We run low-frequency seismic surveys from our own ship and want a quieter, better controlled source than air guns.
We ask for the design of a towed underwater source that sounds slow, continuous sweeps.

1. At 30 m depth it must sweep from 1.4 to 8 Hz, with an even sound level across that band.
2. At the lowest note its volume must change by at least 0.7 m³ peak to peak.
3. It must run through a 12-hour shift, towed at 4 knots, in sea water.
4. One 36 mm umbilical brings 3 kV, optical fibres and compressed air. Rated drive power is 75 kW. Electronics must be watertight to IP68.
5. With every moving part at its furthest, it must fit 7 m long, 2.8 m wide and 3.5 m high. It may weigh 22 t in air.
6. Two ship's ropes end in soft eyes of 28 mm rope. Either rope alone must be able to carry the source, proof-loaded to twice its weight. For level lifts on deck we use a four-leg sling with 12 t shackles, pin 35 mm.
7. It must stand on deck unaided and survive a nudge against the stern.
8. A deck button must stop it. If power fails it must come to rest undamaged, and be safe to hoist at 1 m/s.
9. It must report water inside, measure its own sound close by, and carry our positioning beacon (base 152 mm, eight M8 on a 130 mm circle).
10. We need one a year at most. This is a premium product: a lost survey day costs more than a better part.
11. The maker is a general fabricator that cuts, forms, welds, machines, grinds and paints, with suppliers for castings, forgings, mouldings, printed parts, hydraulics and electronics. Its lathes swing 350 mm, and it cannot machine large weldments.

---

**What an even level asks of a piston**

Sound level follows the acceleration of the displaced volume, so the stroke may fall with the square of the frequency. A piston 1400 mm across has 1.54 m² of face. At ±250 mm it displaces 0.77 m³, above the 0.7 asked. At 8 Hz the same level needs only 250 × (1.4/8)² = 7.7 mm; I take 8.

The piston weighs about 1.2 t and drags perhaps 0.7 t of water with it. Accelerating 1.9 t at the required level takes 1900 × (2π × 1.4)² × 0.25 = 37 kN, and the same at every note. A plain hydraulic drive could do that at the ends of the stroke, but 15 kN of drag makes it √(37² + 15²) = 40 kN part way, where valve and lines already take some of the pressure, and a drive that clips makes harmonics. So I let a gas spring carry the inertia, and the cylinder supplies only the losses.

**A spring that follows the note**

The hull is filled with air at the sea's pressure, so the piston face carries no steady load. I estimate 8.7 m³ of gas. At 4 bar its stiffness is 1.4 × 400,000 × 1.54² / 8.7 = about 153 kN/m, which gives 1.4 Hz with 1.9 t. The hull's recoil raises that by a few percent, which the drive can pull back.

At 8 Hz I need 4.8 MN/m, thirty times more. Shrinking the hull's gas by that factor is hopeless. A small gas spring behind the drive does it: a piston on the drive's tail rod runs in a tube of 203.6 bore. One movable piston behind it would be simpler, but 20 bar on one side would push the radiator off centre with some 65 kN. So two squeeze pistons close in alike, one from each end. Drawn back, they stand outside the tube's vented mouths, and only the hull's gas works. Fully in, each column shrinks from 238 to 40 mm and reaches about 24 bar absolute. Two columns of 0.031 m² then give 5.2 MN/m, enough for 8 Hz. If the gas stays hot, the controller stops the pistons earlier, by pressure. At the columns' 45 bar relief setting each squeeze cylinder holds at most 147 kN of its 162.

**The drive at its limits**

The double-rod cylinder, bore 80 and rod 60, has 22 cm². At 207 bar that is 45.5 kN. The low note peaks at 0.25 × 2π × 1.4 = 2.2 m/s, or 290 L/min. The mean is 185 L/min; the pump gives 110 cm³ × 1780 rpm = 196, and two 32 L accumulators fill the peaks. That leaves 11 L/min for leakage in pump and valves. The mean oil power is 64 kW, which leaves 11 of the motor's 75 kW for pump losses. Seals and water take 15 × 2.2 / 2 = 16.5 kW of the 75, and a 70 kW seawater cooler the rest.

The servo valve passes 228 L/min at 70 bar, so 290 costs it 113 bar. After galleries, hoses and filter I count on 16 kN at peak speed, against an estimated 15 kN of drag. Along with the pump's flow, that is the thinnest margin in the design. A larger cylinder would need more flow than 75 kW can pump.

**A heavy hull that nobody can machine**

Three bar of pressure difference would put only 6 MPa into a 38 mm barrel. The thickness is there for weight: 1.4 t per metre helps keep the recoil to about a tenth of the stroke. The barrel is S355 plate, cut and rolled in halves. Castings would need patterns for a single hull.

It is built in four sections. The flanges stay as welded, since the shop cannot face them. Two O-rings of 17 mm cord seal each joint in grooves built up from flat rings 12.7 thick. They are squeezed 25%, and still 10% where the faces stand 2.6 mm off.

The piston's bearings cannot tolerate such errors. I could send the front section out to a large vertical lathe, with several millimetres of stock left on every face. Poured chocking resin needs neither. The two guide band seats, 413 mm apart between centres, are cast 8 mm thick round one mandrel. The skirt is a welded stainless tube with a 2.6 mm skin grouted on, then ground; it alone goes out to such a lathe. The seal grooves are a stack of flat stainless rings potted in an unwelded housing. With 0.5 mm of play in each band the skirt can shift 0.7 mm at the water seal, and the lips are drawn in by 1.5. Spring feeders grease the bands, and a drained land between the two main seals has a leak probe.

The dome is spun aluminium, 12.7 thick. Inside it a spider with six ribs takes the rod's force out to the skirt's bolts.

**When something fails**

Beyond ±250 mm the cylinder's cushions act, then polyurethane buffers at 256, then at 290 a catch ring on the skirt meets the hull. A difference of 3 bar, 460 kN, therefore goes into the hull and not into the rods. The squeeze cylinders have normally open release valves, so without power they float and the radiator can run on to its buffers. The deck button's loop drops a relay that stops the pump and opens the dump and release valves. A DN80 relief valve lets air out during a hoist, at 0.6 bar over the sea: 92 kN on the catch ring. On deck that 0.6 bar stays in the hull and could throw the hatch cover, with 16 kN, at whoever loosens it. So a 20 mm valve near the gauge opens by hand, without power, and lets the 5.2 m³ of spare air out within five minutes. It stays open while hatch or nose cap is off, and is shut before launch.

**Hanging, standing and steering**

The rope lug stands on the crown, 0.9 m ahead of the estimated centre of mass, so the hull hangs nose-up. I accept that and lead the vent hose forward to a high outlet, with a drain and a probe at the lowest point of the stern. Twice 20 t is 392 kN. On the aft sheave it puts 241 kN into the end one of five M30 bolts: 170 MPa in double shear, of the 346 at which they yield. The 50 mm rope pins bend more than they shear: 196 kN × 35 mm / 12,300 mm³ = 560 MPa, so they are 42CrMo4, quenched and tempered to yield at 650, and not S355. Four bolted brackets round the centre of mass take the sling.

The skid is welded from 127 mm box section and carries pump, accumulators, cooler and electronics on its floor, outside the gas. A pipe bumper stands ahead of it. A hoist can leave the piston on its forward catch, 290 mm out, where a bumper that led the nose only at mid-stroke would stand 236 mm behind it; this one leads by 54 mm even there. I take a nudge as 0.3 m/s: 20 t and 5 t of water then carry 1.1 kJ. Struck in the middle, the pipe yields across its 2.15 m between the arms at 107 kN, and has taken that energy in 17 mm. Hung from the fore rope alone, the hull stands 38° nose-up, and 0.62 of the force lifts the arms: 33 kN on each, 0.91 m ahead of its front support, is 253 MPa, and S355 bears 355. Fins, tailplane and vanes are hollow sheet or bent plate.

**Wiring and hoses**

The electronics sit in a dry aluminium tube with two O-rings at each end. Every connector is in one cap, which also carries the tray, so the chassis is wired on the bench. Oil lines and leads enter the hull through one bottom plate under the hatch. The leads to the squeeze pistons coil in cups behind them; the coils are not in the model yet.

**Assembly and service**

The middle section gets its striker, drive and gas spring first. The fore section follows, then the nose with its piston, then the rear. The piston is coupled through the nose and capped, the hatch is closed, and the hull is pinned into the skid's six feet. Tail, lug fittings, outside sensors and bumper come last. The hatch reaches the connectors and rod joint, but servo valve work means taking the nose off with its piston in it.

**Check against the brief**

1. 1.4 to 8 Hz, even level: to be tested. The sums reach both ends, but gas temperature and the 1 kN of drive margin at the low note decide it.
2. Volume change: the stroke allows 0.77 m³; that the drive holds this stroke at the lowest note is to be tested, for the same 1 kN. If it fails, ±228 mm still gives 0.7 and frees 4 kN and 16 L/min.
3. 12-hour shift at 4 knots: to be tested, above all seal life at 2.2 m/s and towing attitude. Fatigue of the piston's welds, at up to 350,000 strokes a shift, and the zinc anodes' life are to be worked out before release.
4. Supply: the motor's rating of 3 kV and 75 kW is met, and the junction box has outlets for the 36 mm umbilical's fibres and air. That the motor carries the lowest note, with 11 kW and 11 L/min left for losses, is to be tested, and so is IP68 under pressure.
5. Size: met, 6.31 m of 7 over the bumper, which leads the piston even on its forward catch, 2.52 m of 2.8 wide, 3.08 m of 3.5 high. Mass: estimated 20 t of 22, to be weighed.
6. Lifting: the lug's bolts meet twice 20 t; rope pins, welds, hull under the lug and sling brackets are to be proof-pulled. Rope eyes and shackle pins fit, in grooves 42 mm wide and holes of 38.
7. Standing on deck: met by the skid, 1.97 m wide under a centre of mass estimated 1.21 m up, so it tips only past 39°. A nudge: met by the sums at 0.3 m/s, with the piston out too. The bumper may stay bent, but it gives 17 mm of the 54 by which it leads the nose.
8. Stop, power loss and a 1 m/s hoist: provided for, with the hand vent for the deck; to be tested.
9. Three leak probes, two hydrophones and the beacon's post, 152 mm with eight M8 on 130: met.
10. One a year: met, with no tooling beyond jigs, mandrels and spinning formers. Cost: not costed. Lost survey days: open, as servo valve work takes the nose off; it needs a side hatch in the fore section, used with the piston run forward so that its skirt clears the valve, or the buyer's agreement.
11. Shop: met for turning, where the largest piece is 330 mm of 350; the larger cones, on nose cap and seal groove rings, must be milled. Welded sections get jigged holes, one broached slot and ground seats at the bulkheads; grinding the 1400 mm skin on its skirt: missed. The shop cannot machine a weldment of that size, so this must go out to a large vertical lathe with a grinding head, at the cost of transport, which the buyer has yet to answer. Whether so thin a skin cleans up there is to be tested.

The outside grinding changes no part of the model that follows and does not hold up its building.

design.py (build123d, millimetres) builds the pieces and their assembly, and ends with product, the parts list, where each made piece names the folder of its shop programs. Its other words: bodies: what moves as one, the first standing still; joins: how the copies of a body hold; joints: a tree, each at 0 in the pose drawn; stops: copies that meet at the end of a range; cables: drawn only; order: each copy with the way it comes from, and how far; show: about six seconds of the product at work; slack: loose by nature, but captive; yearly: how many are made in a year; spec: the ratings, loads, sizes and flows of such a product; drives: what moves each axis. Part 1 of 6:

FILE: design.py
"""Towed ultra-low-frequency marine seismic source: a hydraulically driven nose piston on a tunable gas spring."""

import math

from build123d import *
from build123d.topology import SkipClean


# ---------------------------------------------------------------- sizes
# Sizes are in the vehicle's own axes: x toward the nose, y to port, z up from the hull's axis; clock angles run from the top to port.
# In the product's frame the nose points to -y.
AXIS_Z = 1500
SIDES = (-1, 1)
T3, T5, T6, T8, T10, T13, T16, T19, T25, T32, T38, T76, T102, T152 = 3.04, 4.76, 6.35, 7.94, 9.53, 12.7, 15.88, 19.05, 25.4, 31.75, 38.1, 76.2, 101.6, 152.4  # stock plate
GRIND = 0.45  # stock on a ground face, as much as the wheel takes
# No machine here turns a weldment of the hull's size, and the wheel would not clean one up. So what the piston runs in, and its own skin, is made apart and set true in poured resin;
# faces that stay as welded meet on thick O-rings
CHOCK_T, BED_T = 8, 6  # resin on a radius, where torch, bevel and welds are out by 5 in all, and on a face, which is out by 2
FIT_UP = 0.05  # gap at a weld; the fitter trims each edge to a root gap of 2, and no bead is drawn
GASKET_T, GASKET_GAP = 2, 1.6
PITCH = {3: 0.5, 4: 0.7, 5: 0.8, 6: 1, 8: 1.25, 10: 1.5, 12: 1.75, 14: 1.5, 16: 2, 18: 1.5, 20: 2.5, 22: 1.5, 24: 3, 27: 2, 30: 3.5, 33: 3.5, 36: 4, 42: 4.5}
TAP_DRILL = {3: 2.5, 4: 3.3, 5: 4.2, 6: 5, 8: 6.8, 10: 8.5, 12: 10.2, 14: 12.5, 16: 14, 18: 16.5, 20: 17.5, 22: 20.5, 24: 21, 27: 25, 33: 29.5, 42: 37.5}
CLEAR = {3: 3.4, 4: 4.5, 5: 5.5, 6: 6.6, 8: 9, 10: 11, 12: 13.5, 16: 17.5, 20: 22, 24: 25, 30: 31, 36: 39, 42: 44}
HEXAGON = {10: (16, 6.4, 8.4), 12: (18, 7.5, 10.8), 16: (24, 10, 14.8), 20: (30, 12.5, 18), 24: (36, 15, 21.5), 30: (46, 18.7, 30), 36: (55, 22.5, 36), 42: (65, 26, 42)}  # flats, head, nut; from M30 the nut is DIN 980
DRILL_POINT = 0.3  # of the diameter, 118 degrees

# Hull
HULL_R = 785
WALL = T38
BORE_R = HULL_R - WALL
JOINTS = AFT_JOINT, MID_JOINT, FORE_JOINT = -1025, -22, 640
FLANGE_R, FLANGE_T, SPACER_T = 910, T19, T13
HALF_JOINT = FLANGE_T + SPACER_T / 2
BOLT_R, RING_BOLTS = 835, 24
DOWEL_D, DOWEL_L, DOWEL_SLIP, DOWEL_PRESS = 16, 50, 16.5, 15.97
DOWEL_ANGLES, SPARE_ANGLES = (-60, 60), (-30, 30, -150, 150)
# The cord is squeezed by 4.3, or 25%, and fills 83%; it keeps 10% where two faces stand 2.6 off their spacer
CORD, GROOVE_W, GROOVE_RS = 17, 21.5, (769, 801)  # O-ring grooves are built up from three rings of one sheet
HOOP_RS, HOOP_PIN_D, HOOP_PIN_L = (sum(GROOVE_RS) / 2, (GROOVE_RS[0] - GROOVE_W / 2 + BORE_R) / 2), 5, 20  # four pins centre each of the two narrow rings
LIMBER_D = 60  # notches that let the bilge run to the drains
PIN_Y, PIN_Z, EAR_R = 900, -480, 72
STERN_X, FRONT_X = -3000, 1103
REAR_L = AFT_JOINT - HALF_JOINT - STERN_X
MID_L = MID_JOINT - AFT_JOINT - 2 * HALF_JOINT
FORE_L = FORE_JOINT - MID_JOINT - 2 * HALF_JOINT
FRONT_L = FRONT_X - FORE_JOINT - HALF_JOINT
MID_X, REAR_X, BAND_X = (AFT_JOINT + MID_JOINT) / 2, STERN_X + REAR_L / 2, FRONT_X - FRONT_L / 2
TAIL_HEAD = dict(radius=HULL_R, depth=400, knuckle=240, straight=25, wall=T19)
SUMP_PITCH, SUMP_ANGLES = 20, (176, -176)  # the stern's probe and drain lie at the lowest point of a hull that hangs so far nose-up
SUMP_D, SUMP_L, PROBE_PORT = 44.45, 32, 22

# Hatch and port plates
COAMING_W, HATCH_D, HATCH_RING_D, HATCH_BOLT_R, HATCH_BOLTS = 510, 380, 740, 348, 16
COAMING_Z = 701
HATCH_Z = COAMING_Z + T152
COVER = dict(radius=320, depth=195, knuckle=150, straight=15, wall=T6)
PORT_W, PORT_T, PORT_Z, TOP_PORT_L, BOTTOM_PORT_L = 200, T76 - 2 * GRIND, 739, 1250, 660
BIG_PORT, SMALL_PORT, PENETRATOR = 27, 14, 16  # ISO 9974 ports M27 x 2 and M14 x 1.5, sealed on the face; M16
GAS_PORTS = {"Gauge stem": (-105, -50), "Hand vent": (175, 0), "Fill valve": (375, 0), "Vent valve": (575, 0)}
SMALL_GAS_PORTS = {"Depth sensor": (-240, 45), "Test coupling": (40, 45)}  # the coupling takes a purge line
RELIEF_AT, RELIEF_BORE, RELIEF_PORT, RELIEF_SCREW_R, RELIEF_H = (-395, 0), 80, 92, 75, 140  # DN80 on a circle of 150
OIL_PORTS = [(170, 50), (170, -50)]
TUNING_PORTS = [(x, y) for x in (-170, -280) for y in (50, -50)]
BOTTOM_PENETRATORS = [(x, y) for x in (70, 0, -70) for y in (50, -50)]
DRAIN_AT, BILGE_PROBE_AT = (280, 50), (280, -50)  # for a hull that lies level
VENT_BLOCK, VENT_X, VENT_ANGLE = (60, 76.2, 50.8), 990, 5  # the vent's outlet, under the white band
VENT_HOSE_D, VENT_HOSE_ANGLE, VENT_HOLE_X, VENT_HOLE_D = 34, 75, 805, 100  # its hose runs along the far side
TEST_BLOCK, TEST_X, TEST_ANGLE, TEST_PORTS = (230, 76.2, 50.8), 320, -122, (-65, 0, 65)

# Bulkheads
BULKHEAD_T, BULKHEAD_BORE, WINDOW_D, WINDOW_R = T102 - GRIND, 125, 320, 490
FRONT_SEAT, REAR_SEAT = MID_JOINT - HALF_JOINT, AFT_JOINT + HALF_JOINT
TIE_R, BUFFER_R, BUFFER_D, BUFFER_H = 140, 120, 100, 100  # the striker meets the buffers 6 beyond each end of the stroke
CYLINDER_DOWELS, STRIKER_T = ((-100, 0), (100, 0)), T38 - 2 * GRIND  # one jig reams the dowel holes of both bulkheads in line
DOWEL_SEAT_D, DOWEL_SEAT_L, DOWEL_FLOAT = DOWEL_D + 0.03, 22, 2  # in the cylinders' flanges; the second seat is a slot
STRIKER_BOND, BULKHEAD_BOND = (100, -100), (-200, -200)
EAR_OFFSET, GUIDE_D, STRIKER_R = 200, 20, 165
FORK, FORK_SLOT, FORK_SCREWS = (80, 60), GUIDE_D + 0.6, ((-28, -180), (28, -180))
MAGNET_T, MAGNET_SPACER_T, MAGNET_SCREWS, SENSOR_ROD_L = 8, 5, ((-12, 0), (12, 0)), 880
SENSOR_ROD_D, BUSH_SEAT, BUSH_L, BUSH_FLANGE = 10, 18, 22, (30, 8)  # with its tip in a bush, the rod sags 0.2 of its 1.75 of room, and rings at 40 Hz
GAS_SENSOR_AT = (-70, EAR_OFFSET)

# Front gland
PISTON_R = 700
STROKE, OVERTRAVEL = 250, 290  # at the second, the skirt's catch ring meets the hull, 10 before the cylinder's ends
FRONT_FLANGE_R, HOUSING_R, RETAINER_R = 890, 885, 875
LAND_R, LINER_R, GUIDE_SEAT_R, BOX_R, LIP_R = PISTON_R + 3, PISTON_R + 7, PISTON_R + 12, PISTON_R + 22, PISTON_R + 10
GLAND_BOLT_R, RETAINER_SCREW_R = 822, 795
CHOCK_R = GUIDE_SEAT_R + CHOCK_T
GLAND_X = FRONT_X + T38 + BED_T
HOUSING_X = GLAND_X + T10 + GASKET_GAP
RETAINER_X = HOUSING_X + T76
SEAL_H, SCRAPER_H, LIP_SQUEEZE, BAND_PLAY = 18, 19, 1.5, 0.5  # each lip is drawn into what it presses on
SEAL_GROOVE, LANTERN_T, BACKING_T, CARTRIDGE_R = T19, T13, T6, 752  # the seals' grooves are a stack of five rings, potted in the housing
SEAL_LEAD_IN = (2, 3.4)  # cones of 30 degrees open the seals' lips
WATER_SEAL_Z = SEAL_GROOVE + LANTERN_T
SCRAPER_Z = WATER_SEAL_Z + SEAL_GROOVE + BACKING_T
FRONT_FEED_ANGLES, REAR_FEED_ANGLES, FEEDER_R = (142.5, -37.5), (135, -45), 815  # grease for the guide bands
GLAND_DOWEL_ANGLES, GLAND_DOWEL_L, GLAND_DOWEL_SEAT = (-82.5, 82.5), 60, 24
PROBE_ANGLE = 142
BAND_RING_X, KEEPER_SCREW_R, KEEPER_SCREWS = 690, 733, 12
LINER_L = FRONT_X - BAND_RING_X - T38

# Radiating piston
SKIRT_X, SKIRT_NOSE, DOME_SEAM = BAND_RING_X - T19 - OVERTRAVEL, 1722, 3
SKIRT_L = SKIRT_NOSE - SKIRT_X
SKIN_T, SKIN_SETBACK = T3 - GRIND, 6  # the running face is a thin skin, grouted on the welded skirt
SKIRT_R, SKIRT_WALL = 689, T8
SKIRT_BORE_R, SKIRT_RING_R, PISTON_BOLT_R = SKIRT_R - SKIRT_WALL, 590, 640
SKIRT_HOOPS, DRIVER_HOLE, PISTON_DOWEL_ANGLES = 2, 40, (-90, 90)
CATCH_R, CATCH_BORE_R, CATCH_BOLT_R, STOP_RING_R, STOP_X = 735, 600, 660, 690, SKIRT_X - T19 - OVERTRAVEL
DOME_GROOVE_R, DOME_SHIM_BORE_R = 670, 615  # the O-ring lies between the shim and the skirt's rim, inside both ring welds
DOWEL_SLOT = (20, DOWEL_D + 0.1)
DOME_X = SKIRT_NOSE + DOME_SEAM
SKIRT_RING_X = DOME_X - SPACER_T - T19
CAP_R, CAP_TIP_R, CAP_RIM, CAP_SCREW_R, CAP_SCREWS, CAP_SEAT, CAP_BORE_D = 192, 10, 16, 172, 12, 7, 19
DOME = dict(radius=PISTON_R, depth=PISTON_R, knuckle=PISTON_R, straight=35, wall=T13, hole=2 * CAP_R + 2)
DOME_CENTRE = DOME_X + DOME["straight"]
BOSS_R, BOSS_BORE_R = 205, 140
BOSS_X = DOME_CENTRE + math.sqrt((PISTON_R - T13) ** 2 - (BOSS_R + FIT_UP) ** 2)
HUB_D, HUB_L, COUPLER_D, COUPLER_L, PILOT, RIBS, RIB_R = 152.4, 320, 120, 150, 10, 6, 570
HUB_X = DOME_X + T38 - HUB_L

# Drive: cylinder 80/60 x 600
DRIVE_L, DRIVE_BORE, DRIVE_ROD, CYLINDER_FLANGE, CYLINDER_FLANGE_T = 900, 80, 60, 250, 30
DRIVE_BARREL, DRIVE_GALLERY = 160, 24  # the barrel's wall carries the full flow to both ends of the bore; its end cushions are not drawn
DRIVE_PAD_X, TUNING_PAD_X, PAD_H = 600, 220, 95
DRIVE_FLATS, SPRING_FLATS, FLATS_L = 50, 41, 40  # spanner flats at the ends of both rods
SERVO_BLOCK, SERVO_MOUNT, SERVO_GALLERY_Z, SERVO_SIDE_X = (200, 127, T76), (82, 50), 30, -55
SERVO_PORT_R, SERVO_PORT_D, SERVO_SCREWS = 25.4, 16, (36.5, 42.85)  # ISO 10372-06-05: M10 at 73 along A and B, 85.7 along P and T
SERVO_PIN_AT, SERVO_PIN_HOLE = (25.4, -19.05), 8  # its hole G for the locating pin, between A (+x) and P (-y)
TUNING_BLOCK, TUNING_MOUNT, TUNING_GALLERY_Z = (110, 76.2, 50.8), (44, 27), 22
RELEASE_H = 40  # a sandwich valve under each proportional valve
NG6_PORTS = {"A": (-7.55, 0), "B": (9.95, 0), "P": (1.25, 10.4), "T": (1.25, -10.4)}  # ISO 4401-03
NG6_SCREWS = [(-20.25, -15.5), (20.25, -16.25), (20.25, 16.25), (-20.25, 15.5)]
SERVO_RING_SEAT, TUNING_RING_SEAT = (24, 2.05), (12.8, 1.4)  # diameter and depth, for cords of 2.62 and 1.78
DRIVE_RATED, DRIVE_FORCE, TUNING_FORCE = 40000, 45500, 162000  # the last two are 207 bar on 22 and 78.5 cm2

# Gas spring: two squeeze pistons close in on the spring piston alike, the gland piston from the front and the tuning piston from behind
TUBE_D, SPRING_BORE, SPRING_ROD, TUNING_ROD, ROD_LEAD_IN = 241.3, 203.6, 50, 56, (2, 3.4)
HEAD_D, HEAD_T, HEAD_FLOOR, HEAD_CUP_D, SPIGOT_L, HEAD_CABLE_Z = 330.2, 70, 20, 200, 25, 32
CYLINDER_PILOT = (132, 10)
GLAND_BORE, GLAND_GROOVES = 50.5, ((15, 15, 53), (45, 8, 60), (65, 8, 60))  # from the back, width, diameter
PLUNGER_D, PLUNGER_BORE, PLUNGER_FLANGE, PLUNGER_SEAT, PLUNGER_SCREW_R, PLUNGER_SCREW_WELL = 90, 66, (124, 20), 6, 50, (16, 11)
SQUEEZE_PORT_R, SQUEEZE_UNIT_H = 82, 64
CUSHION_R, CUSHION_D, CUSHION_H, CUSHION_STUD = 78, 30, 8, 20  # on both faces of the spring piston
LEAD_IN, MOUTH_EASE, REGISTER_D, REGISTER_L = (2, 12), (0.2, 2), 240.8, 15
CAGE_D, CAGE_BORE, CAGE_L, CAGE_VENT_Z, CAGE_VENT_D = 254, 212, 150, 44, 25
SPRING_PISTON_D, SPRING_PISTON_L, PISTON_GROOVES = 202.8, 80, ((8, 15, 200.6), (34, 12, 187.6), (57, 15, 200.6))
CAP_SQUEEZE, ENERGISER_SQUEEZE, ROD_LIP_SQUEEZE = 0.15, 1.25, 0.35  # the seals are drawn free, so much into bore, groove and rod
ROD_PILOT, ROD_RING_SEAT, BOLT_WELL = 14, (36.2, 2.4), (56, 22)
COLUMN, TUNING_STROKE, TUNING_L, HOLLOW_L, MOUTH_GAP = 300, 260, 460, 480, 20
TUBE_L = 2 * (COLUMN - MOUTH_GAP) + SPRING_PISTON_L  # drawn back, each squeeze piston stands outside its mouth of the tube
HOLLOW_X = REAR_SEAT - HOLLOW_L
TUBE_X = HOLLOW_X - HEAD_T - CAGE_L + REGISTER_L
TUNING_X = TUBE_X - TUBE_L + REGISTER_L - CAGE_L - HEAD_T
GLAND_PISTON_X = TUBE_X + MOUTH_GAP + SPRING_PISTON_L
SPRING_PISTON_X = TUBE_X + MOUTH_GAP - COLUMN
TUNING_PISTON_X = SPRING_PISTON_X - 2 * SPRING_PISTON_L - COLUMN
SPRING_ROD_L = MID_X - STRIKER_T / 2 - SPRING_PISTON_X + ROD_PILOT
SPRING_BAR = 45  # over the hull's pressure; each column's relief opens here

# Lifting lug, rails and brackets
PROOF_LOAD, MASS_CENTRE = 392000, (-560, -290)  # twice the weight; either rope may carry it all, along the line from the centre of mass
# On the aft sheave that is 241 kN at the end bolt: 170 MPa in its plain shank, which yields in shear at 346
LUG_X, RIB_L, RIB_TOP, LUG_BOLT_Z = 333, 550, 905, 848
LUG_BOLTS = [115 * k for k in range(-2, 3)]
STRAP_Z, CHEEK_Z, CHEEK_L, LUG_PIN_Z, LUG_PINS = (800, 975), (912, 1173), 560, 1060, (-168, 168)
ROPE_PIN_D, ROPE_PIN_THREAD, ROPE_PIN_HEAD, ROPE_GRIP = 50, 42, (63.5, 24), T38 + 4 * T25  # the head's flats and height
ROPE_PIN_SHANK, ROPE_PIN_L, ROPE_PIN_RELIEF = ROPE_GRIP - 0.7, 195, (8, 35.6)  # the shank fills both cheeks; width and diameter of the thread's relief
CASTLE_H, CASTLE_BODY, CASTLE_D, CASTLE_SLOT, SPLIT_PIN_D = 46, 34, 58, 9, 8  # DIN 935 M42 and ISO 1234 8 x 80
SPLIT_PIN_Z, SPLIT_PIN_BEND = (CASTLE_BODY + CASTLE_H) / 2, 30
SHEAVE_D, SHEAVE_BORE, SHEAVE_L, SHEAVE_GROOVE = 114.3, ROPE_PIN_D + 0.5, T38 + 2 * T25, (24, 12)  # the groove's radius and depth
SLING_RAIL_Y, SLING_RAIL_L, SLING_RAIL_TOP, SLING_BOLT_Z = 421, 920, 790, 731
BRACKET_XS, BRACKET_BOLTS, BRACKET_EYE, BRACKET_HOLE = (-297, 297), (-113, 0, 113), 128, 38
BRACKET_Y = SLING_RAIL_Y + T25 + T19 / 2
TOP_RAIL_Y, TOP_RAIL_X, TOP_RAIL_TOP = 243, (-2660, -1550), 845
TIE_HOLE_XS, TIE_HOLE_Z, TIE_HOLE_D = (-2525, -2455, -2350), 810, 12  # in the top rails, for cable ties
ANODE, ANODE_BOLTS, HULL_ANODE_AT, SKID_ANODE_X = (550, 80, 45), (-150, 150), (-1850, 803), 270

# White band
BAND_R, BAND_SEAM, BAND_EDGE = 880, 90, 120
BAR_W, BAR_ROW, BAR_HOLES = 50.8, 0.85, (-185, 0, 185)
BAR_ANGLES = [side * a for side in SIDES for a in (30, 60, BAND_SEAM, BAND_EDGE, 150)]
BAR_TOP = math.sqrt((BAND_R - T3) ** 2 - (BAR_W / 2) ** 2)
STAND_ANGLE, TAG_ANGLE = 30 - BAR_ROW, 60 + BAR_ROW
TOP_ROWS = [side * a for side in SIDES for a in (STAND_ANGLE, TAG_ANGLE, BAND_SEAM - BAR_ROW)]
SIDE_ROWS = (BAND_SEAM + BAR_ROW, BAND_EDGE - BAR_ROW)
SIDE_SPAN = (BAND_SEAM + 0.06, BAND_EDGE + 1.7)
BEACON_X, BEACON_ANGLE, POST_D, POST_L, BEACON_SCREW_R = 985, -52, 152.4, 88, 65
STAND_H, STAND_EYE = 135, 18

# Skid
BOX, BOX_WALL, SKID_Y, SKID_TOP = 127, T13, 920, -600
SKID_SIDE = SKID_Y + BOX / 2
SKID_STERN, KNEE_X, SKID_NOSE, SLOPE = -3300, 750, 1950, 35
SILL_Z = -AXIS_Z + BOX
POST_XS = (SKID_STERN + BOX / 2, -2130, *JOINTS)
CROSS_XS = (*POST_XS, 1250, SKID_NOSE - BOX / 2)
POST_H = SKID_TOP - BOX - SILL_Z
SLOPE_L = (SKID_TOP - BOX / 2 - SILL_Z) / math.sin(math.radians(SLOPE))
POST_HOLES = [(x, z) for x in (-30, 30) for z in (90, POST_H - 25)]  # the pair under the splice plate lies 60 further forward, on its post
FLOOR_Z, FLOOR_W, FLOOR_NOSE = SILL_Z + T19, 2 * SKID_Y - BOX - 4, 1750
SPLICE_AT, SPLICE_BOLTS = (605, SKID_TOP - BOX / 2), [(x, z) for x in (-22, 22) for z in (-26, 26)]
FOOT_BASE, CHEEK_GAP, SHIM_R = (140, 180), 2 * HALF_JOINT + 2 * T5, 50
RACK_TEETH, RACK_PITCH = 8, 100

# Bumper
PIPE_D, PIPE_WALL, BUMPER_Y, BUMPER_Z = 139.7, 9.53, 1075, -985
ARM_X, CORNER_X, BAR_X = 1620, 2300, 2730  # the bar leads the nose by 54 with the piston on its forward catch
TONGUE_H, TONGUE_PITCH, EYE_R, PADEYE_AT = 110, 400, 65, (1700, -835)
PADEYE_HOLE, PADEYE_BOSS_R = 56, 48
TONGUE_S = (SKID_TOP - BUMPER_Z + TONGUE_H * math.cos(math.radians(SLOPE))) / math.sin(math.radians(SLOPE))
SPACER_L, BUMPER_HOLE = BUMPER_Y - T25 / 2 - SKID_SIDE, 48  # sawn to suit; the wide holes take up what the welded frame is out

# Tail
DECK_Z, DECK_X, DECK_Y, SIDE_BAR = 860, (-3350, -2695), 711, (50.8, 44.45)
BEAM_XS, BEAM_BOLT_YS, BEAM_BOLT_Z = (-2695, -2940), (300, 395, 490, 585), 825
FIN_Y, FIN_X, FIN_SWEEP, FIN_RAKE, FIN_SPAN = 575, -2748, 16, 8, 640
NOSE_R, FLANK = 43, 543
TAPER = 2 * math.degrees(math.atan((NOSE_R - T5 - 0.5) / FLANK))
PLANE_AT, PLANE_PITCH, PIVOT, POCKET = (-2960, 1430), 16, 105, 130
STRUT_Y, STRUT_APEX, STRUT_FEET, STRUT_LEG, TRIM_X, CROSS_ROD_Z = 310, -3020, (-2790, -3150), 60, -3260, 1290
VANE_X, VANE_CHORD, VANE_L, VANE_DROOP, VANE_FLANGE, VANE_BEND_R, VANE_CORNER = -3030, 540, 720, 45, 54, 22, 90
VANE_BOLTS, VANE_BAR = (-210, -70, 70, 210), 44.45
PLANE_EYE_S, PLANE_EYE_H = 150, 18
FIN_DRAIN, UMBILICAL_D, CLEAT_H = (-2850, 610), 36, 40

# Power unit and electronics in the skid
MOTOR_AT, MOTOR_D, MOTOR_L, MOTOR_H = (490, -560), 420, 1100, 235
PUMP_BOLT_R = 125
UNITS = {  # place on the floor, bolt pattern
    "Pump motor": (MOTOR_AT, (350, 235)), "Safety block": ((-790, -560), (110, 125)), "Compensator": ((-1600, -520), (300, 225)),
    "Oil cooler": ((-2680, -520), (300, 185)), "Junction box": ((-2700, 500), (260, 245))}
VESSEL_D, VESSEL_H, CLAMP_RING, CLAMP_BOLT_Y = 254, 180, 30, 178
ACCUMULATOR_D, ACCUMULATOR_L, ACCUMULATORS, ACCUMULATOR_CLAMPS = 229, 1410, ((400, 170), (400, 590)), (-480, 480)
SADDLE_FOOT, SADDLE_BOLTS = (120, 2 * CLAMP_BOLT_Y + 44), (40, CLAMP_BOLT_Y)
FLOOR_EARTH, CAP_EARTH, TRAY_EARTH = (-2300, 740), (0, -86), (110, -68)
POD_AT, POD_CLAMPS, POD_CLAMP_T = (-1580, 560), (-170, 170), 25
FILTER_AT, FILTER_D, FILTER_L, FILTER_Z, FILTER_CLAMPS = (1280, -380), 150, 400, -965, (-165, 20)
POD_L, POD_SEAT_D, POD_SEAT_L, POD_CAP_T, POD_SPIGOT_L, POD_SCREW_R = 480, 217, 32, 25, 28, 118
POD_GROOVES, POD_GROOVE_SECTION = (6, 16), (4.4, 2.82)  # from the shoulder; width and depth for a cord of 3.53
POD_PORTS = {  # all are in the cap that carries the tray
    "servo valve": (57, 8), "stroke sensor": (-57, 8), "tuning valves": (19, 8), "tuning sensors": (-19, 8), "gas spring": (0, 41), "gas sensor": (-38, 41),
    "dump valve": (38, 41), "leak probes": (-76, 41), "gas valves": (76, 41), "stop loop": (57, 74), "depth sensor": (19, 74), "port hydrophone": (-57, 74),
    "starboard hydrophone": (-19, 74), "mains": (-80, -38)}
FIBRE_PORT = (80, -38)
TRAY_LEAD_Y = 101  # the 24 V leads from under the tray pass between its edge and the tube
TRAY, TRAY_T, TRAY_Z, TRAY_DROP, TRAY_SCREWS = (400, 176), T10, -21, 50, ((-45, -52), (45, -52))
BOARD, BOARD_X, BOARD_HOLES, STANDOFF_H = (160, 100, 1.6), 140, [(x, y) for x in (-75, 75) for y in (-45, 45)], 10
BOARD_PLUGS = {  # the first pin of each socket
    "servo valve": (-62, 42), "tuning valve": (-48, 42), "dump valve": (-29, 42), "front tuning valve": (-16, 42), "equalising valve": (37, 42), "fill valve": (50, 42), "vent valve": (63, 42),
    "stroke sensor": (-64, -42), "tuning sensor": (-43, -42), "gas sensor": (-26, -42), "leak probe": (-7, -42), "stop loop": (18, -42), "modem": (36, -42), "supply": (54, -42),
    "controller": (73, -10)}
MODULES = {  # place along the tray, size, side of the tray
    "Controller": (315, (130, 100, 55), 1), "Power supply": (150, (220, 62, 31), -1), "Fibre modem": (330, (90, 60, 25), -1)}


# ---------------------------------------------------------------- helpers
def sin(degrees):
    return math.sin(math.radians(degrees))


def cos(degrees):
    return math.cos(math.radians(degrees))


def tan(degrees):
    return math.tan(math.radians(degrees))


def clock(radius, angle):
    return radius * sin(angle), radius * cos(angle)


def circle_of(radius, count, offset=0.5):
    return [clock(radius, 360 / count * (k + offset)) for k in range(count)]


def corners(x, y):
    return [(i * x, j * y) for i in SIDES for j in SIDES]


def on_hull(y):
    """Height of the hull's skin at y."""
    return math.sqrt(HULL_R ** 2 - y ** 2)


def on_slope(s, h=0):
    """x and z of a point s down the skid's sloping nose and h above it."""
    return KNEE_X + s * cos(SLOPE) + h * sin(SLOPE), SKID_TOP - s * sin(SLOPE) + h * cos(SLOPE)


UP, DOWN = (0, 0, 1), (0, 0, -1)


def plain(at, along, d, depth, **more):
    """A drilled hole; depth is that of its full diameter."""
    return dict(at=tuple(at), along=tuple(along), d=d, depth=depth, **more)


def tapped(at, along, size, length, depth=None):
    """A tapped hole; a blind one is drilled three pitches deeper than its thread."""
    return plain(at, along, TAP_DRILL[size], depth or length + 3 * PITCH[size], tap=size, tap_depth=length, pitch=PITCH[size])


def reamed(points, d, t):
    """Dowel holes through a plate."""
    return [plain((*p, t), DOWN, round(d) - (0.5 if d > 10 else 0.2), t + 4, ream=d) for p in points]


def through(points, d, t, **more):
    return [plain((*p, t), DOWN, d, t + 1, **more) for p in points]


def tapped_through(points, size, t):
    return [tapped((*p, t), DOWN, size, t + 2 * PITCH[size]) for p in points]


def drill(holes, clean=True):
    """Cuts holes in the part that is being built."""
    tools = []
    for hole in holes:
        r, depth = hole["d"] / 2, hole["depth"]
        side = [(r, -1)]
        if "ream" in hole:
            side = [(hole["ream"] / 2, -1), (hole["ream"] / 2, depth)]
        if "tap" in hole:
            side = [(hole["tap"] / 2, -1), (hole["tap"] / 2, hole["tap_depth"]), (r, hole["tap_depth"])]
        if "countersink" in hole:
            side = [(hole["countersink"] / 2 + 1, -1), (r, hole["countersink"] / 2 - r)]
        section = Face(Wire.make_polygon([(u, 0, v) for u, v in [(0, -1), *side, (r, depth), (0, depth + 2 * r * DRILL_POINT)]]))
        tools.append(Plane(hole["at"], z_dir=hole["along"]) * Solid.revolve(section, 360, Axis.Z))
    add(tools, clean=clean, mode=Mode.SUBTRACT)


def circles(points, d, mode=Mode.SUBTRACT):
    with Locations(*points):
        Circle(d / 2, mode=mode)


def outline(points, mode=Mode.ADD):
    """A polygon in the sketch that is being built, whichever way its points run."""
    turn = sum(a[0] * b[1] - a[1] * b[0] for a, b in zip(points, [*points[1:], points[0]]))
    Polygon(*(points if turn > 0 else points[::-1]), align=None, mode=mode)


def eye(base, centre, r):
    """A lug in the sketch that is being built: from the two base points, left and right, tangent to a round end."""
    touch = []
    for (x, y), way in zip(base, SIDES):
        a = math.atan2(y - centre[1], x - centre[0]) + way * math.acos(r / math.dist((x, y), centre))
        touch.append((centre[0] + r * math.cos(a), centre[1] + r * math.sin(a)))
    outline([*base, *touch[::-1]])
    circles([centre], 2 * r, Mode.ADD)


def block(length, width, height, at=(0, 0, 0), mode=Mode.ADD):
    with Locations(at):
        Box(length, width, height, align=(Align.CENTER, Align.CENTER, Align.MIN), mode=mode)


def rod(d, length, at=(0, 0, 0), way=UP, mode=Mode.ADD):
    with Locations(Plane(at, z_dir=way)):
        Cylinder(d / 2, length, align=(Align.CENTER, Align.CENTER, Align.MIN), mode=mode)


def ring(outer_r, inner_r, t, cut=(), cut_d=0, holes=()):
    """A flat ring with cut and drilled holes."""
    with BuildPart() as part:
        with BuildSketch():
            Circle(outer_r)
            Circle(inner_r, mode=Mode.SUBTRACT)
            if cut:
                circles(cut, cut_d)
        extrude(amount=t)
        if holes:
            drill(holes)
    return part.part


def slab(length, width, t, corner=0, cut=(), cut_d=0, holes=()):
    """A rectangular plate with cut and drilled holes."""
    with BuildPart() as part:
        with BuildSketch():
            RectangleRounded(length, width, corner) if corner else Rectangle(length, width)
            if cut:
                circles(cut, cut_d)
        extrude(amount=t)
        if holes:
            drill(holes)
    return part.part


def turned(profile, holes=()):
    """A round piece from its section: (diameter, z) all round."""
    with BuildPart() as part:
        with BuildSketch(Plane.XZ):
            outline([(d / 2, z) for d, z in profile])
        revolve(axis=Axis.Z)
        if holes:
            drill(holes)
    return part.part


def grooved(d, grooves, start=0):
    """The points of a section along diameter d, past grooves (z, width, diameter)."""
    return [p for z, w, root in grooves for p in ((d, start + z), (root, start + z), (root, start + z + w), (d, start + z + w))]


def shell(radius, wall, length, span=180, notches=(), holes=(), section=None):
    """Plate rolled from -Y through +X. A notch (edge 0 or 1, angle, length) lies in the middle of that edge; section (radius, z) is given where an end is bevelled."""
    with BuildPart() as part:
        with BuildSketch(Plane.YZ):
            outline([(-r, z) for r, z in section or ((radius, 0), (radius, length), (radius - wall, length), (radius - wall, 0))])
        revolve(axis=Axis.Z, revolution_arc=span)
        for edge, angle, size in notches:
            with BuildSketch(Plane.YZ.rotated((0, 0, span - angle if edge else -1))):
                with Locations((wall / 2 - radius, length / 2)):
                    Rectangle(2 * wall, size)
            revolve(axis=Axis.Z, revolution_arc=angle + 1, mode=Mode.SUBTRACT)
        if holes:
            drill(holes)
    return part.part


def radial_hole(radius, turn, z, d, depth, **more):
    """A hole in a shell, so many degrees from its first edge."""
    return plain((radius * sin(turn), -radius * cos(turn), z), (-sin(turn), cos(turn), 0), d, depth, **more)


def dish_arcs(radius, depth, knuckle, inset=0, **_):
    """Crown and knuckle of a dished end with its pole at z = 0: centre r, centre z, radius, from and to degrees off the pole."""
    if knuckle == radius:
        return [(0, radius, radius - inset, 0, 90)]
    crown = ((radius - knuckle) ** 2 + depth ** 2 - knuckle ** 2) / (2 * (depth - knuckle))
    blend = math.degrees(math.atan2(radius - knuckle, crown - depth))
    return [(0, crown, crown - inset, 0, blend), (radius - knuckle, depth, knuckle - inset, blend, 90)]


def dished(radius, depth, knuckle, straight, wall, hole=0, zone=4, holes=()):
    """A spun end. Its arcs are laid in zones of a few degrees, which keeps each face small."""
    edges, ends = [], []
    for inset in (0, wall):
        for k, (r0, z0, r, first, last) in enumerate(dish_arcs(radius, depth, knuckle, inset)):
            first = first if k else math.degrees(math.asin(hole / 2 / r))
            count = math.ceil((last - first) / zone)
            points = [(r0 + r * sin(a), 0, z0 - r * cos(a)) for a in (first + (last - first) * i / (2 * count) for i in range(2 * count + 1))]
            edges += [Edge.make_three_point_arc(*points[i:i + 3]) for i in range(0, 2 * count, 2)]
            ends += [] if k else [points[0]]
    rim = [(radius, 0, depth), (radius, 0, depth + straight), (radius - wall, 0, depth + straight), (radius - wall, 0, depth)]
    edges += [Edge.make_line(*ends), *(Edge.make_line(a, b) for a, b in zip(rim, rim[1:]))]
    with BuildPart() as part, SkipClean():
        revolve(Face(Wire.combine(edges)[0]), Axis.Z, clean=False)
        if holes:
            drill(holes, clean=False)
    return part.part


def sawn(section, length, start=0, end=0, holes=()):
    """A length of stock along z; start and end are mitres about y."""
    with BuildPart() as part:
        with BuildSketch(Plane.XY.offset(-BOX * 2)):
            if section["type"] == "box":
                RectangleRounded(section["w"], section["h"], section["r"])
                Rectangle(section["w"] - 2 * section["wall"], section["h"] - 2 * section["wall"], mode=Mode.SUBTRACT)
            elif section["type"] == "rect":
                Rectangle(section["w"], section["h"])
            else:
                Circle(section["d"] / 2)
                if "wall" in section:
                    Circle(section["d"] / 2 - section["wall"], mode=Mode.SUBTRACT)
        extrude(amount=length + BOX * 4)
        split(bisect_by=Plane((0, 0, 0), z_dir=(-sin(start), 0, cos(start))))
        split(bisect_by=Plane((0, 0, length), z_dir=(sin(end), 0, -cos(end))))
        if holes:
            drill(holes)
    return part.part


# ---------------------------------------------------------------- hull
FLANGE_BOLTS = circle_of(BOLT_R, RING_BOLTS)
EARS, JOINT_BOLT_HOLE, EAR_HOLE = [(side * PIN_Y, PIN_Z) for side in SIDES], CLEAR[24] + 1, CLEAR[36] - 2
MIDDLE_PINS, INNER_PINS = (circle_of(r, 4) for r in HOOP_RS)
FLANGE_HOLES = [  # of two flanges that face each other, each holds one dowel and lets the other in
    *through(FLANGE_BOLTS, JOINT_BOLT_HOLE, FLANGE_T), *through(EARS, EAR_HOLE, FLANGE_T),
    *through([clock(BOLT_R, a) for a in SPARE_ANGLES], DOWEL_D, FLANGE_T), *through([clock(BOLT_R, DOWEL_ANGLES[0])], DOWEL_SLIP, FLANGE_T),
    *reamed([clock(BOLT_R, DOWEL_ANGLES[1])], DOWEL_PRESS, FLANGE_T), *[plain((*p, FLANGE_T), DOWN, HOOP_PIN_D + 0.3, 6) for p in MIDDLE_PINS + INNER_PINS]]
MIDDLE_RING_HOLES, INNER_RING_HOLES = (reamed(pins, HOOP_PIN_D - 0.03, SPACER_T) for pins in (MIDDLE_PINS, INNER_PINS))


def eared_ring(inner_r, t, cut=(), holes=()):
    """A joint ring with an ear for the foot at each side."""
    with BuildPart() as part:
        with BuildSketch():
            eye([clock(FLANGE_R - 1, 110), clock(FLANGE_R - 1, 127.5)], (PIN_Y, PIN_Z), EAR_R)
            mirror(about=Plane.YZ)
            Circle(FLANGE_R)
            Circle(inner_r, mode=Mode.SUBTRACT)
            for points, d in cut:
                circles(points, d)
        extrude(amount=t)
        if holes:
            drill(holes)
    return part.part


def make_flange():
    return eared_ring(BORE_R, FLANGE_T, holes=FLANGE_HOLES)


def make_spacer_ring():
    return eared_ring(GROOVE_RS[1] + GROOVE_W / 2, SPACER_T, cut=[(FLANGE_BOLTS, JOINT_BOLT_HOLE), (EARS, EAR_HOLE), ([clock(BOLT_R, a) for a in SPARE_ANGLES + DOWEL_ANGLES], DOWEL_D + 1)])


def make_middle_groove_ring():
    return ring(GROOVE_RS[1] - GROOVE_W / 2, GROOVE_RS[0] + GROOVE_W / 2, SPACER_T, holes=MIDDLE_RING_HOLES)


def make_inner_groove_ring():
    return ring(GROOVE_RS[0] - GROOVE_W / 2, BORE_R, SPACER_T, holes=INNER_RING_HOLES)


def notch(edge, width, length):
    """The half opening that takes a plate of that size on the seam."""
    return edge, math.degrees(math.asin((width / 2 + FIT_UP) / BORE_R)), length + 2 * FIT_UP


REAR_NOTCHES = [notch(1, PORT_W, TOP_PORT_L)]
MID_NOTCHES = [notch(0, PORT_W, BOTTOM_PORT_L), notch(1, COAMING_W, COAMING_W)]


def make_rear_barrel_half():
    return shell(HULL_R, WALL, REAR_L, notches=REAR_NOTCHES)


def make_mid_barrel_half():
    return shell(HULL_R, WALL, MID_L, notches=MID_NOTCHES)


def make_fore_barrel_half():
    return shell(HULL_R, WALL, FORE_L)


REAR_FEED_Z = BAND_RING_X + T38 / 2 - (FRONT_X - FRONT_L)
FRONT_BARREL_HOLES = [radial_hole(HULL_R, 180 - REAR_FEED_ANGLES[0], REAR_FEED_Z, TAP_DRILL[SMALL_PORT], WALL + 1, tap=SMALL_PORT, tap_depth=16, pitch=PITCH[SMALL_PORT])]


def make_front_barrel_half():
    return shell(HULL_R, WALL, FRONT_L, holes=FRONT_BARREL_HOLES)


def sump_hole(angle, knuckle, depth, wall, **_):
    """A hole for a boss, square to the tail head's knuckle."""
    at = (*clock(HULL_R - knuckle * (1 - cos(SUMP_PITCH)), angle), depth - knuckle * sin(SUMP_PITCH))
    return plain(at, (*clock(-cos(SUMP_PITCH), angle), sin(SUMP_PITCH)), SUMP_D + FIT_UP, wall + 4)


SUMP_HOLES = [sump_hole(a, **TAIL_HEAD) for a in SUMP_ANGLES]
SUMP_BOSS_HOLES = [tapped((0, 0, SUMP_L), DOWN, PROBE_PORT, 20, SUMP_L + 1)]


def make_tail_head():
    return dished(**TAIL_HEAD, holes=SUMP_HOLES)


def make_sump_boss():
    """Welded in flush with the inside, so that the first water runs into it."""
    return turned([(0, 0), (SUMP_D - 2, 0), (SUMP_D, 1), (SUMP_D, SUMP_L - 1), (SUMP_D - 2, SUMP_L), (0, SUMP_L)], SUMP_BOSS_HOLES)


TIES, BUFFERS = circle_of(TIE_R, 4), circle_of(BUFFER_R, 4, 0)
BULKHEAD_HOLES = [*[tapped((*p, BULKHEAD_T), DOWN, 20, 40) for p in TIES], *[tapped((*p, 0), UP, 12, 30) for p in BUFFERS],
                  *[tapped((*p, BULKHEAD_T), DOWN, 18, 24, BULKHEAD_T + 1) for p in ((0, EAR_OFFSET), GAS_SENSOR_AT)],
                  plain((0, EAR_OFFSET, 0), UP, BUSH_SEAT - 0.5, BUSH_L + 6, ream=BUSH_SEAT), plain((0, -EAR_OFFSET, BULKHEAD_T), DOWN, GUIDE_D - 0.5, BULKHEAD_T + 4, ream=GUIDE_D + 0.03),
                  *reamed(CYLINDER_DOWELS, DOWEL_PRESS, BULKHEAD_T), tapped((*BULKHEAD_BOND, 0), UP, 8, 18)]


def frame(inner_r, t, windows=(), holes=()):
    """A plate across the hull's bore, with a limber notch at the bottom."""
    with BuildPart() as part:
        with BuildSketch():
            Circle(BORE_R - FIT_UP)
            Circle(inner_r, mode=Mode.SUBTRACT)
            circles([(0, -BORE_R)], LIMBER_D)
            if windows:
                circles(windows, WINDOW_D)
        extrude(amount=t)
        if holes:
            drill(holes)
    return part.part


def make_bulkhead():
    """The windows let the gas and the hoses through."""
    return frame(BULKHEAD_BORE / 2, BULKHEAD_T, circle_of(WINDOW_R, 6, 0), BULKHEAD_HOLES)


def make_stop_ring():
    """The catch ring lands on it if the sea gains on the hull's gas."""
    return frame(STOP_RING_R, T38)


def make_hatch_coaming():
    return slab(COAMING_W, COAMING_W, T152, cut=[(0, 0)], cut_d=HATCH_D)


HATCH_BOLT_CIRCLE = circle_of(HATCH_BOLT_R, HATCH_BOLTS)
HATCH_RING_HOLES = tapped_through(HATCH_BOLT_CIRCLE, 16, T19)


def make_hatch_ring():
    return ring(HATCH_RING_D / 2, HATCH_D / 2, T19, holes=HATCH_RING_HOLES)


def make_hatch_gasket():
    return ring(HATCH_RING_D / 2, COVER["radius"] - 30, GASKET_T, HATCH_BOLT_CIRCLE, CLEAR[16])


def make_cover_flange():
    return ring(HATCH_RING_D / 2, COVER["radius"] - 30, T16, HATCH_BOLT_CIRCLE, CLEAR[16])


def make_hatch_cover():
    return dished(**COVER)


def both_ends(points, size):
    """Passages through a port plate, tapped from either face."""
    return [tapped((*p, z), way, size, 22, PORT_T / 2 + 1) for p in points for z, way in ((PORT_T, DOWN), (0, UP))]


def from_outside(points, size):
    return [tapped((*p, PORT_T), DOWN, size, 22, PORT_T + 1) for p in points]


RELIEF_SCREWS = circle_of(RELIEF_SCREW_R, 4)
TOP_PORT_HOLES = [*from_outside(GAS_PORTS.values(), BIG_PORT), *from_outside(SMALL_GAS_PORTS.values(), SMALL_PORT),
                  *[tapped((RELIEF_AT[0] + x, RELIEF_AT[1] + y, PORT_T), DOWN, 12, 26) for x, y in RELIEF_SCREWS]]
BOTTOM_PORT_HOLES = [*both_ends(OIL_PORTS, BIG_PORT), *both_ends(TUNING_PORTS, SMALL_PORT), *from_outside(BOTTOM_PENETRATORS, PENETRATOR),
                     *from_outside([DRAIN_AT], BIG_PORT), *from_outside([BILGE_PROBE_AT], PROBE_PORT)]


def make_top_port_plate():
    return slab(TOP_PORT_L, PORT_W, PORT_T, cut=[RELIEF_AT], cut_d=RELIEF_PORT, holes=TOP_PORT_HOLES)


def make_bottom_port_plate():
    return slab(BOTTOM_PORT_L, PORT_W, PORT_T, holes=BOTTOM_PORT_HOLES)


TEST_BLOCK_HOLES = [hole for x in TEST_PORTS for hole in (
    tapped((x, 0, TEST_BLOCK[2]), DOWN, SMALL_PORT, 14, 36), tapped((x, TEST_BLOCK[1] / 2, 20), (0, -1, 0), SMALL_PORT, 14, TEST_BLOCK[1] / 2))]


def make_test_point_block():
    """Three gauge lines from the power unit end here, in reach from the deck."""
    return slab(*TEST_BLOCK, holes=TEST_BLOCK_HOLES)


VENT_BLOCK_HOLES = [tapped((side * VENT_BLOCK[0] / 2, 0, VENT_BLOCK[2] / 2), (-side, 0, 0), BIG_PORT, 22, VENT_BLOCK[0] / 2 + 1) for side in SIDES]


def make_vent_block():
    """It joins the vent hose to the non-return valve, which stays above the radiator's middle up to 45 degrees nose-up."""
    return slab(*VENT_BLOCK, holes=VENT_BLOCK_HOLES)


# ---------------------------------------------------------------- front gland
GLAND_BOLTS, RETAINER_SCREWS, KEEPER_CIRCLE = circle_of(GLAND_BOLT_R, RING_BOLTS, 0), circle_of(RETAINER_SCREW_R, RING_BOLTS, 0), circle_of(KEEPER_SCREW_R, KEEPER_SCREWS, 0)
GLAND_DOWELS = [clock(GLAND_BOLT_R, a) for a in GLAND_DOWEL_ANGLES]
FRONT_FLANGE_HOLES = [*through(GLAND_BOLTS, CLEAR[20], T38), *reamed(GLAND_DOWELS, DOWEL_PRESS, T38),  # the mandrel that forms the chocks is centred by these dowels
                      *[plain((*clock(CHOCK_R, a), T38 / 2), (*clock(1, a), 0), 12, FEEDER_R - CHOCK_R) for a in FRONT_FEED_ANGLES],
                      *[tapped((*clock(FEEDER_R, a), 0), UP, SMALL_PORT, 14, 26) for a in FRONT_FEED_ANGLES]]
BAND_RING_HOLES = [*[tapped((*p, 0), UP, 10, 20) for p in KEEPER_CIRCLE], *[plain((*clock(BORE_R, a), T38 / 2), (*clock(-1, a), 0), 8, BORE_R - CHOCK_R + 1) for a in REAR_FEED_ANGLES]]
KEEPER_HOLES = through(KEEPER_CIRCLE, CLEAR[10], T19, countersink=22.5)
LINER_HOLES = [radial_hole(LINER_R + T19, 90, LINER_L / 2, 12, T19 + 1)]
LANTERN_Z, HOUSING_BORE_R = SEAL_GROOVE + LANTERN_T / 2, CARTRIDGE_R + CHOCK_T
PROBE_WAY = (-sin(PROBE_ANGLE), -cos(PROBE_ANGLE), 0)
HOUSING_HOLES = [*[tapped((*p, 0), UP, 20, 32) for p in GLAND_BOLTS], *[tapped((*p, T76), DOWN, 12, 22) for p in RETAINER_SCREWS],
                 *[plain((*p, 0), UP, DOWEL_SLIP, GLAND_DOWEL_SEAT) for p in GLAND_DOWELS],
                 tapped((*clock(HOUSING_R, PROBE_ANGLE), LANTERN_Z), PROBE_WAY, PROBE_PORT, 20, HOUSING_R - HOUSING_BORE_R + 0.5)]
LANTERN_HOLES = [plain((*clock(CARTRIDGE_R, PROBE_ANGLE), LANTERN_T / 2), PROBE_WAY, 7, CARTRIDGE_R - LAND_R + 1)]
RETAINER_HOLES = through(RETAINER_SCREWS, CLEAR[12], T16, countersink=27)


def make_front_flange():
    return ring(FRONT_FLANGE_R, CHOCK_R, T38, holes=FRONT_FLANGE_HOLES)


def make_guide_liner_half():
    return shell(LINER_R + T19, T19, LINER_L, holes=LINER_HOLES)


def make_band_ring():
    return ring(BORE_R - FIT_UP, CHOCK_R, T38, holes=BAND_RING_HOLES)


def chock(outer_r, inner_r, length, z, *angles):
    """Resin, poured between two round faces; waxed pins leave a way through it at each angle."""
    return ring(outer_r - FIT_UP, inner_r, length, holes=[plain((*clock(outer_r, a), z), (*clock(-1, a), 0), 8, outer_r - inner_r + 1) for a in angles])


def band_chock():
    """Both seats are poured on the finished weldment, round one mandrel of two laser-cut discs, and so are round and in line within 0.2."""
    return chock(CHOCK_R, GUIDE_SEAT_R, T38, T38 / 2, *REAR_FEED_ANGLES)


def make_band_keeper():
    """It holds the rear band in, and is the catch ring's forward stop."""
    return ring(BORE_R - 1, LAND_R, T19, holes=KEEPER_HOLES)


def gland_ring(outer_r, inner_r, t, dowel_d):
    with BuildPart() as part:
        with BuildSketch():
            Circle(outer_r)
            Circle(inner_r, mode=Mode.SUBTRACT)
            circles(GLAND_BOLTS, CLEAR[20])
            circles(GLAND_DOWELS, dowel_d)
        extrude(amount=t)
    return part.part


def gland_bed():
    """Resin, poured under the gland plate while the housing holds that flat and the mandrel square; it bonds and seals on both sides."""
    return gland_ring(HOUSING_R, LINER_R, BED_T, DOWEL_D + 1)


def make_gland_plate():
    return gland_ring(HOUSING_R, LAND_R, T10, DOWEL_D + 1)

def make_gland_gasket():
    """It lies between plate and housing, of which neither is welded, and hangs on the dowels."""
    return gland_ring(HOUSING_R - 1, LAND_R + 1, GASKET_T, DOWEL_D - 0.5)


def make_seal_housing():
    return ring(HOUSING_R, HOUSING_BORE_R, T76, holes=HOUSING_HOLES)


def make_seal_groove_ring():
    """The seat of one seal; its lead-in lies on the side of the lips."""
    ease, length = SEAL_LEAD_IN
    return turned([(2 * r, z) for r, z in ((BOX_R, 0), (CARTRIDGE_R, 0), (CARTRIDGE_R, SEAL_GROOVE), (BOX_R + ease, SEAL_GROOVE), (BOX_R, SEAL_GROOVE - length))])


def make_lantern_ring():
    """The drained land between the heels of the two main seals."""
    return ring(CARTRIDGE_R, LAND_R, LANTERN_T, holes=LANTERN_HOLES)


def make_backing_ring():
    """The land between the water seal and the scraper."""
    return ring(CARTRIDGE_R, LAND_R, BACKING_T)


def cartridge_chock():
    """The five rings are clamped on a plug that the housing's dowel holes centre; the resin holds them there and shuts their joints from behind, so the grooves have square corners and no weld."""
    return chock(HOUSING_BORE_R, CARTRIDGE_R + FIT_UP, T76, LANTERN_Z, PROBE_ANGLE)


def make_seal_retainer():
    return ring(RETAINER_R, LIP_R, T16, holes=RETAINER_HOLES)


# ---------------------------------------------------------------- radiating piston
PISTON_BOLTS, CAP_CIRCLE = circle_of(PISTON_BOLT_R, RING_BOLTS), circle_of(CAP_SCREW_R, CAP_SCREWS, 0)
PISTON_DOWELS, CATCH_BOLTS = [clock(PISTON_BOLT_R, a) for a in PISTON_DOWEL_ANGLES], circle_of(CATCH_BOLT_R, RING_BOLTS, 0)
SPIDER_HOLES = tapped_through(PISTON_BOLTS, 16, T38) + reamed(PISTON_DOWELS, DOWEL_PRESS, T38)  # the jig is centred on the hub's pilot
SKIRT_RING_HOLES = [  # the jig is centred on the ground skin
    *through(PISTON_BOLTS, CLEAR[16], T19), *reamed(PISTON_DOWELS[:1], DOWEL_D + 0.03, T19), *through(PISTON_DOWELS[1:], DOWEL_D, T19)]
TAIL_RING_HOLES, CATCH_RING_HOLES = tapped_through(CATCH_BOLTS, 16, T19), through(CATCH_BOLTS, CLEAR[16], T19)
BOSS_HOLES = [tapped((*p, T32), DOWN, 10, 20) for p in CAP_CIRCLE]
HUB_BORE = [(COUPLER_D + 6.1, 0), (COUPLER_D + 0.1, 3), (COUPLER_D + 0.1, PILOT), (CLEAR[24], PILOT)]


def make_skirt_half():
    """It carries the load, and may stay 3 out of round."""
    return shell(SKIRT_R, SKIRT_WALL, SKIRT_L)


def make_skirt_skin_half():
    """Two make a limp tube, whose seams are planished; laser-cut jig rings, 150 apart, hold it round within 0.2 until the grout has set, and then it is ground."""
    (ease, length), end, inner = SEAL_LEAD_IN, SKIRT_L - SKIN_SETBACK, PISTON_R - SKIN_T
    return shell(PISTON_R, SKIN_T, end, section=[(PISTON_R - ease, 0), (PISTON_R, length), (PISTON_R, end), (inner, end), (inner, 0)])


def skirt_grout():
    """Resin, poured between skirt and skin; at the tail it carries the skin's cone on."""
    inner, outer = 2 * (SKIRT_R + FIT_UP), 2 * (PISTON_R - SKIN_T - FIT_UP)
    return turned([(inner, 0), (outer - 2 * SKIN_SETBACK * tan(30), 0), (outer, SKIN_SETBACK), (outer, SKIRT_L), (inner, SKIRT_L)])


def make_skirt_ring():
    """It is welded from behind. One dowel places the dome; the other clocks it in a radial slot, which takes up 2 either way in their span."""
    with BuildPart() as part:
        add(ring(SKIRT_BORE_R - FIT_UP, SKIRT_RING_R, T19, holes=SKIRT_RING_HOLES))
        block(*DOWEL_SLOT, T19, (*PISTON_DOWELS[1], 0), Mode.SUBTRACT)
    return part.part


def make_skirt_hoop():
    """The skirt's halves are drawn round on the hoops before they are welded; the holes let a driver through to the dome's bolts."""
    return ring(SKIRT_BORE_R - FIT_UP, SKIRT_RING_R, T10, PISTON_BOLTS, DRIVER_HOLE)


def make_tail_ring():
    return ring(SKIRT_BORE_R - FIT_UP, SKIRT_RING_R, T19, PISTON_BOLTS, DRIVER_HOLE, TAIL_RING_HOLES)


def make_catch_ring():
    """It stands out of the skirt and stops the piston on the hull both ways, so that a pressure difference does not load the rods."""
    return ring(CATCH_R, CATCH_BORE_R, T19, holes=CATCH_RING_HOLES)


def make_dome_shim():
    """The dome's bolts draw up on it, and it sets the O-ring's squeeze; the dome's weld is dressed flush, and the two rims do not meet."""
    return ring(DOME_GROOVE_R - GROOVE_W / 2, DOME_SHIM_BORE_R, SPACER_T, PISTON_BOLTS + PISTON_DOWELS, CLEAR[16])


def make_dome():
    return dished(**DOME)


def make_spider():
    """The windows open the dome to the hull's gas."""
    with BuildPart() as part:
        with BuildSketch():
            Circle(PISTON_R - T13 - FIT_UP)
            Circle(HUB_D / 2 + FIT_UP, mode=Mode.SUBTRACT)
            circles(circle_of(390, RIBS), 280)
        extrude(amount=T38)
        drill(SPIDER_HOLES)
    return part.part


def make_piston_rib():
    with BuildPart() as part:
        with BuildSketch():
            outline([(HUB_D / 2, 20), (HUB_D / 2, HUB_L - T38 - 30), (HUB_D / 2 + 30, HUB_L - T38 - 30), (RIB_R, 25), (RIB_R, 0), (HUB_D / 2 + 20, 0)])
        extrude(amount=T19)
    return part.part


def make_piston_hub():
    return turned([*HUB_BORE, (CLEAR[24], HUB_L), (HUB_D - 2, HUB_L), (HUB_D, HUB_L - 1), (HUB_D, 1), (HUB_D - 2, 0)])


def make_nose_boss():
    return ring(BOSS_R, BOSS_BORE_R, T32, holes=BOSS_HOLES)
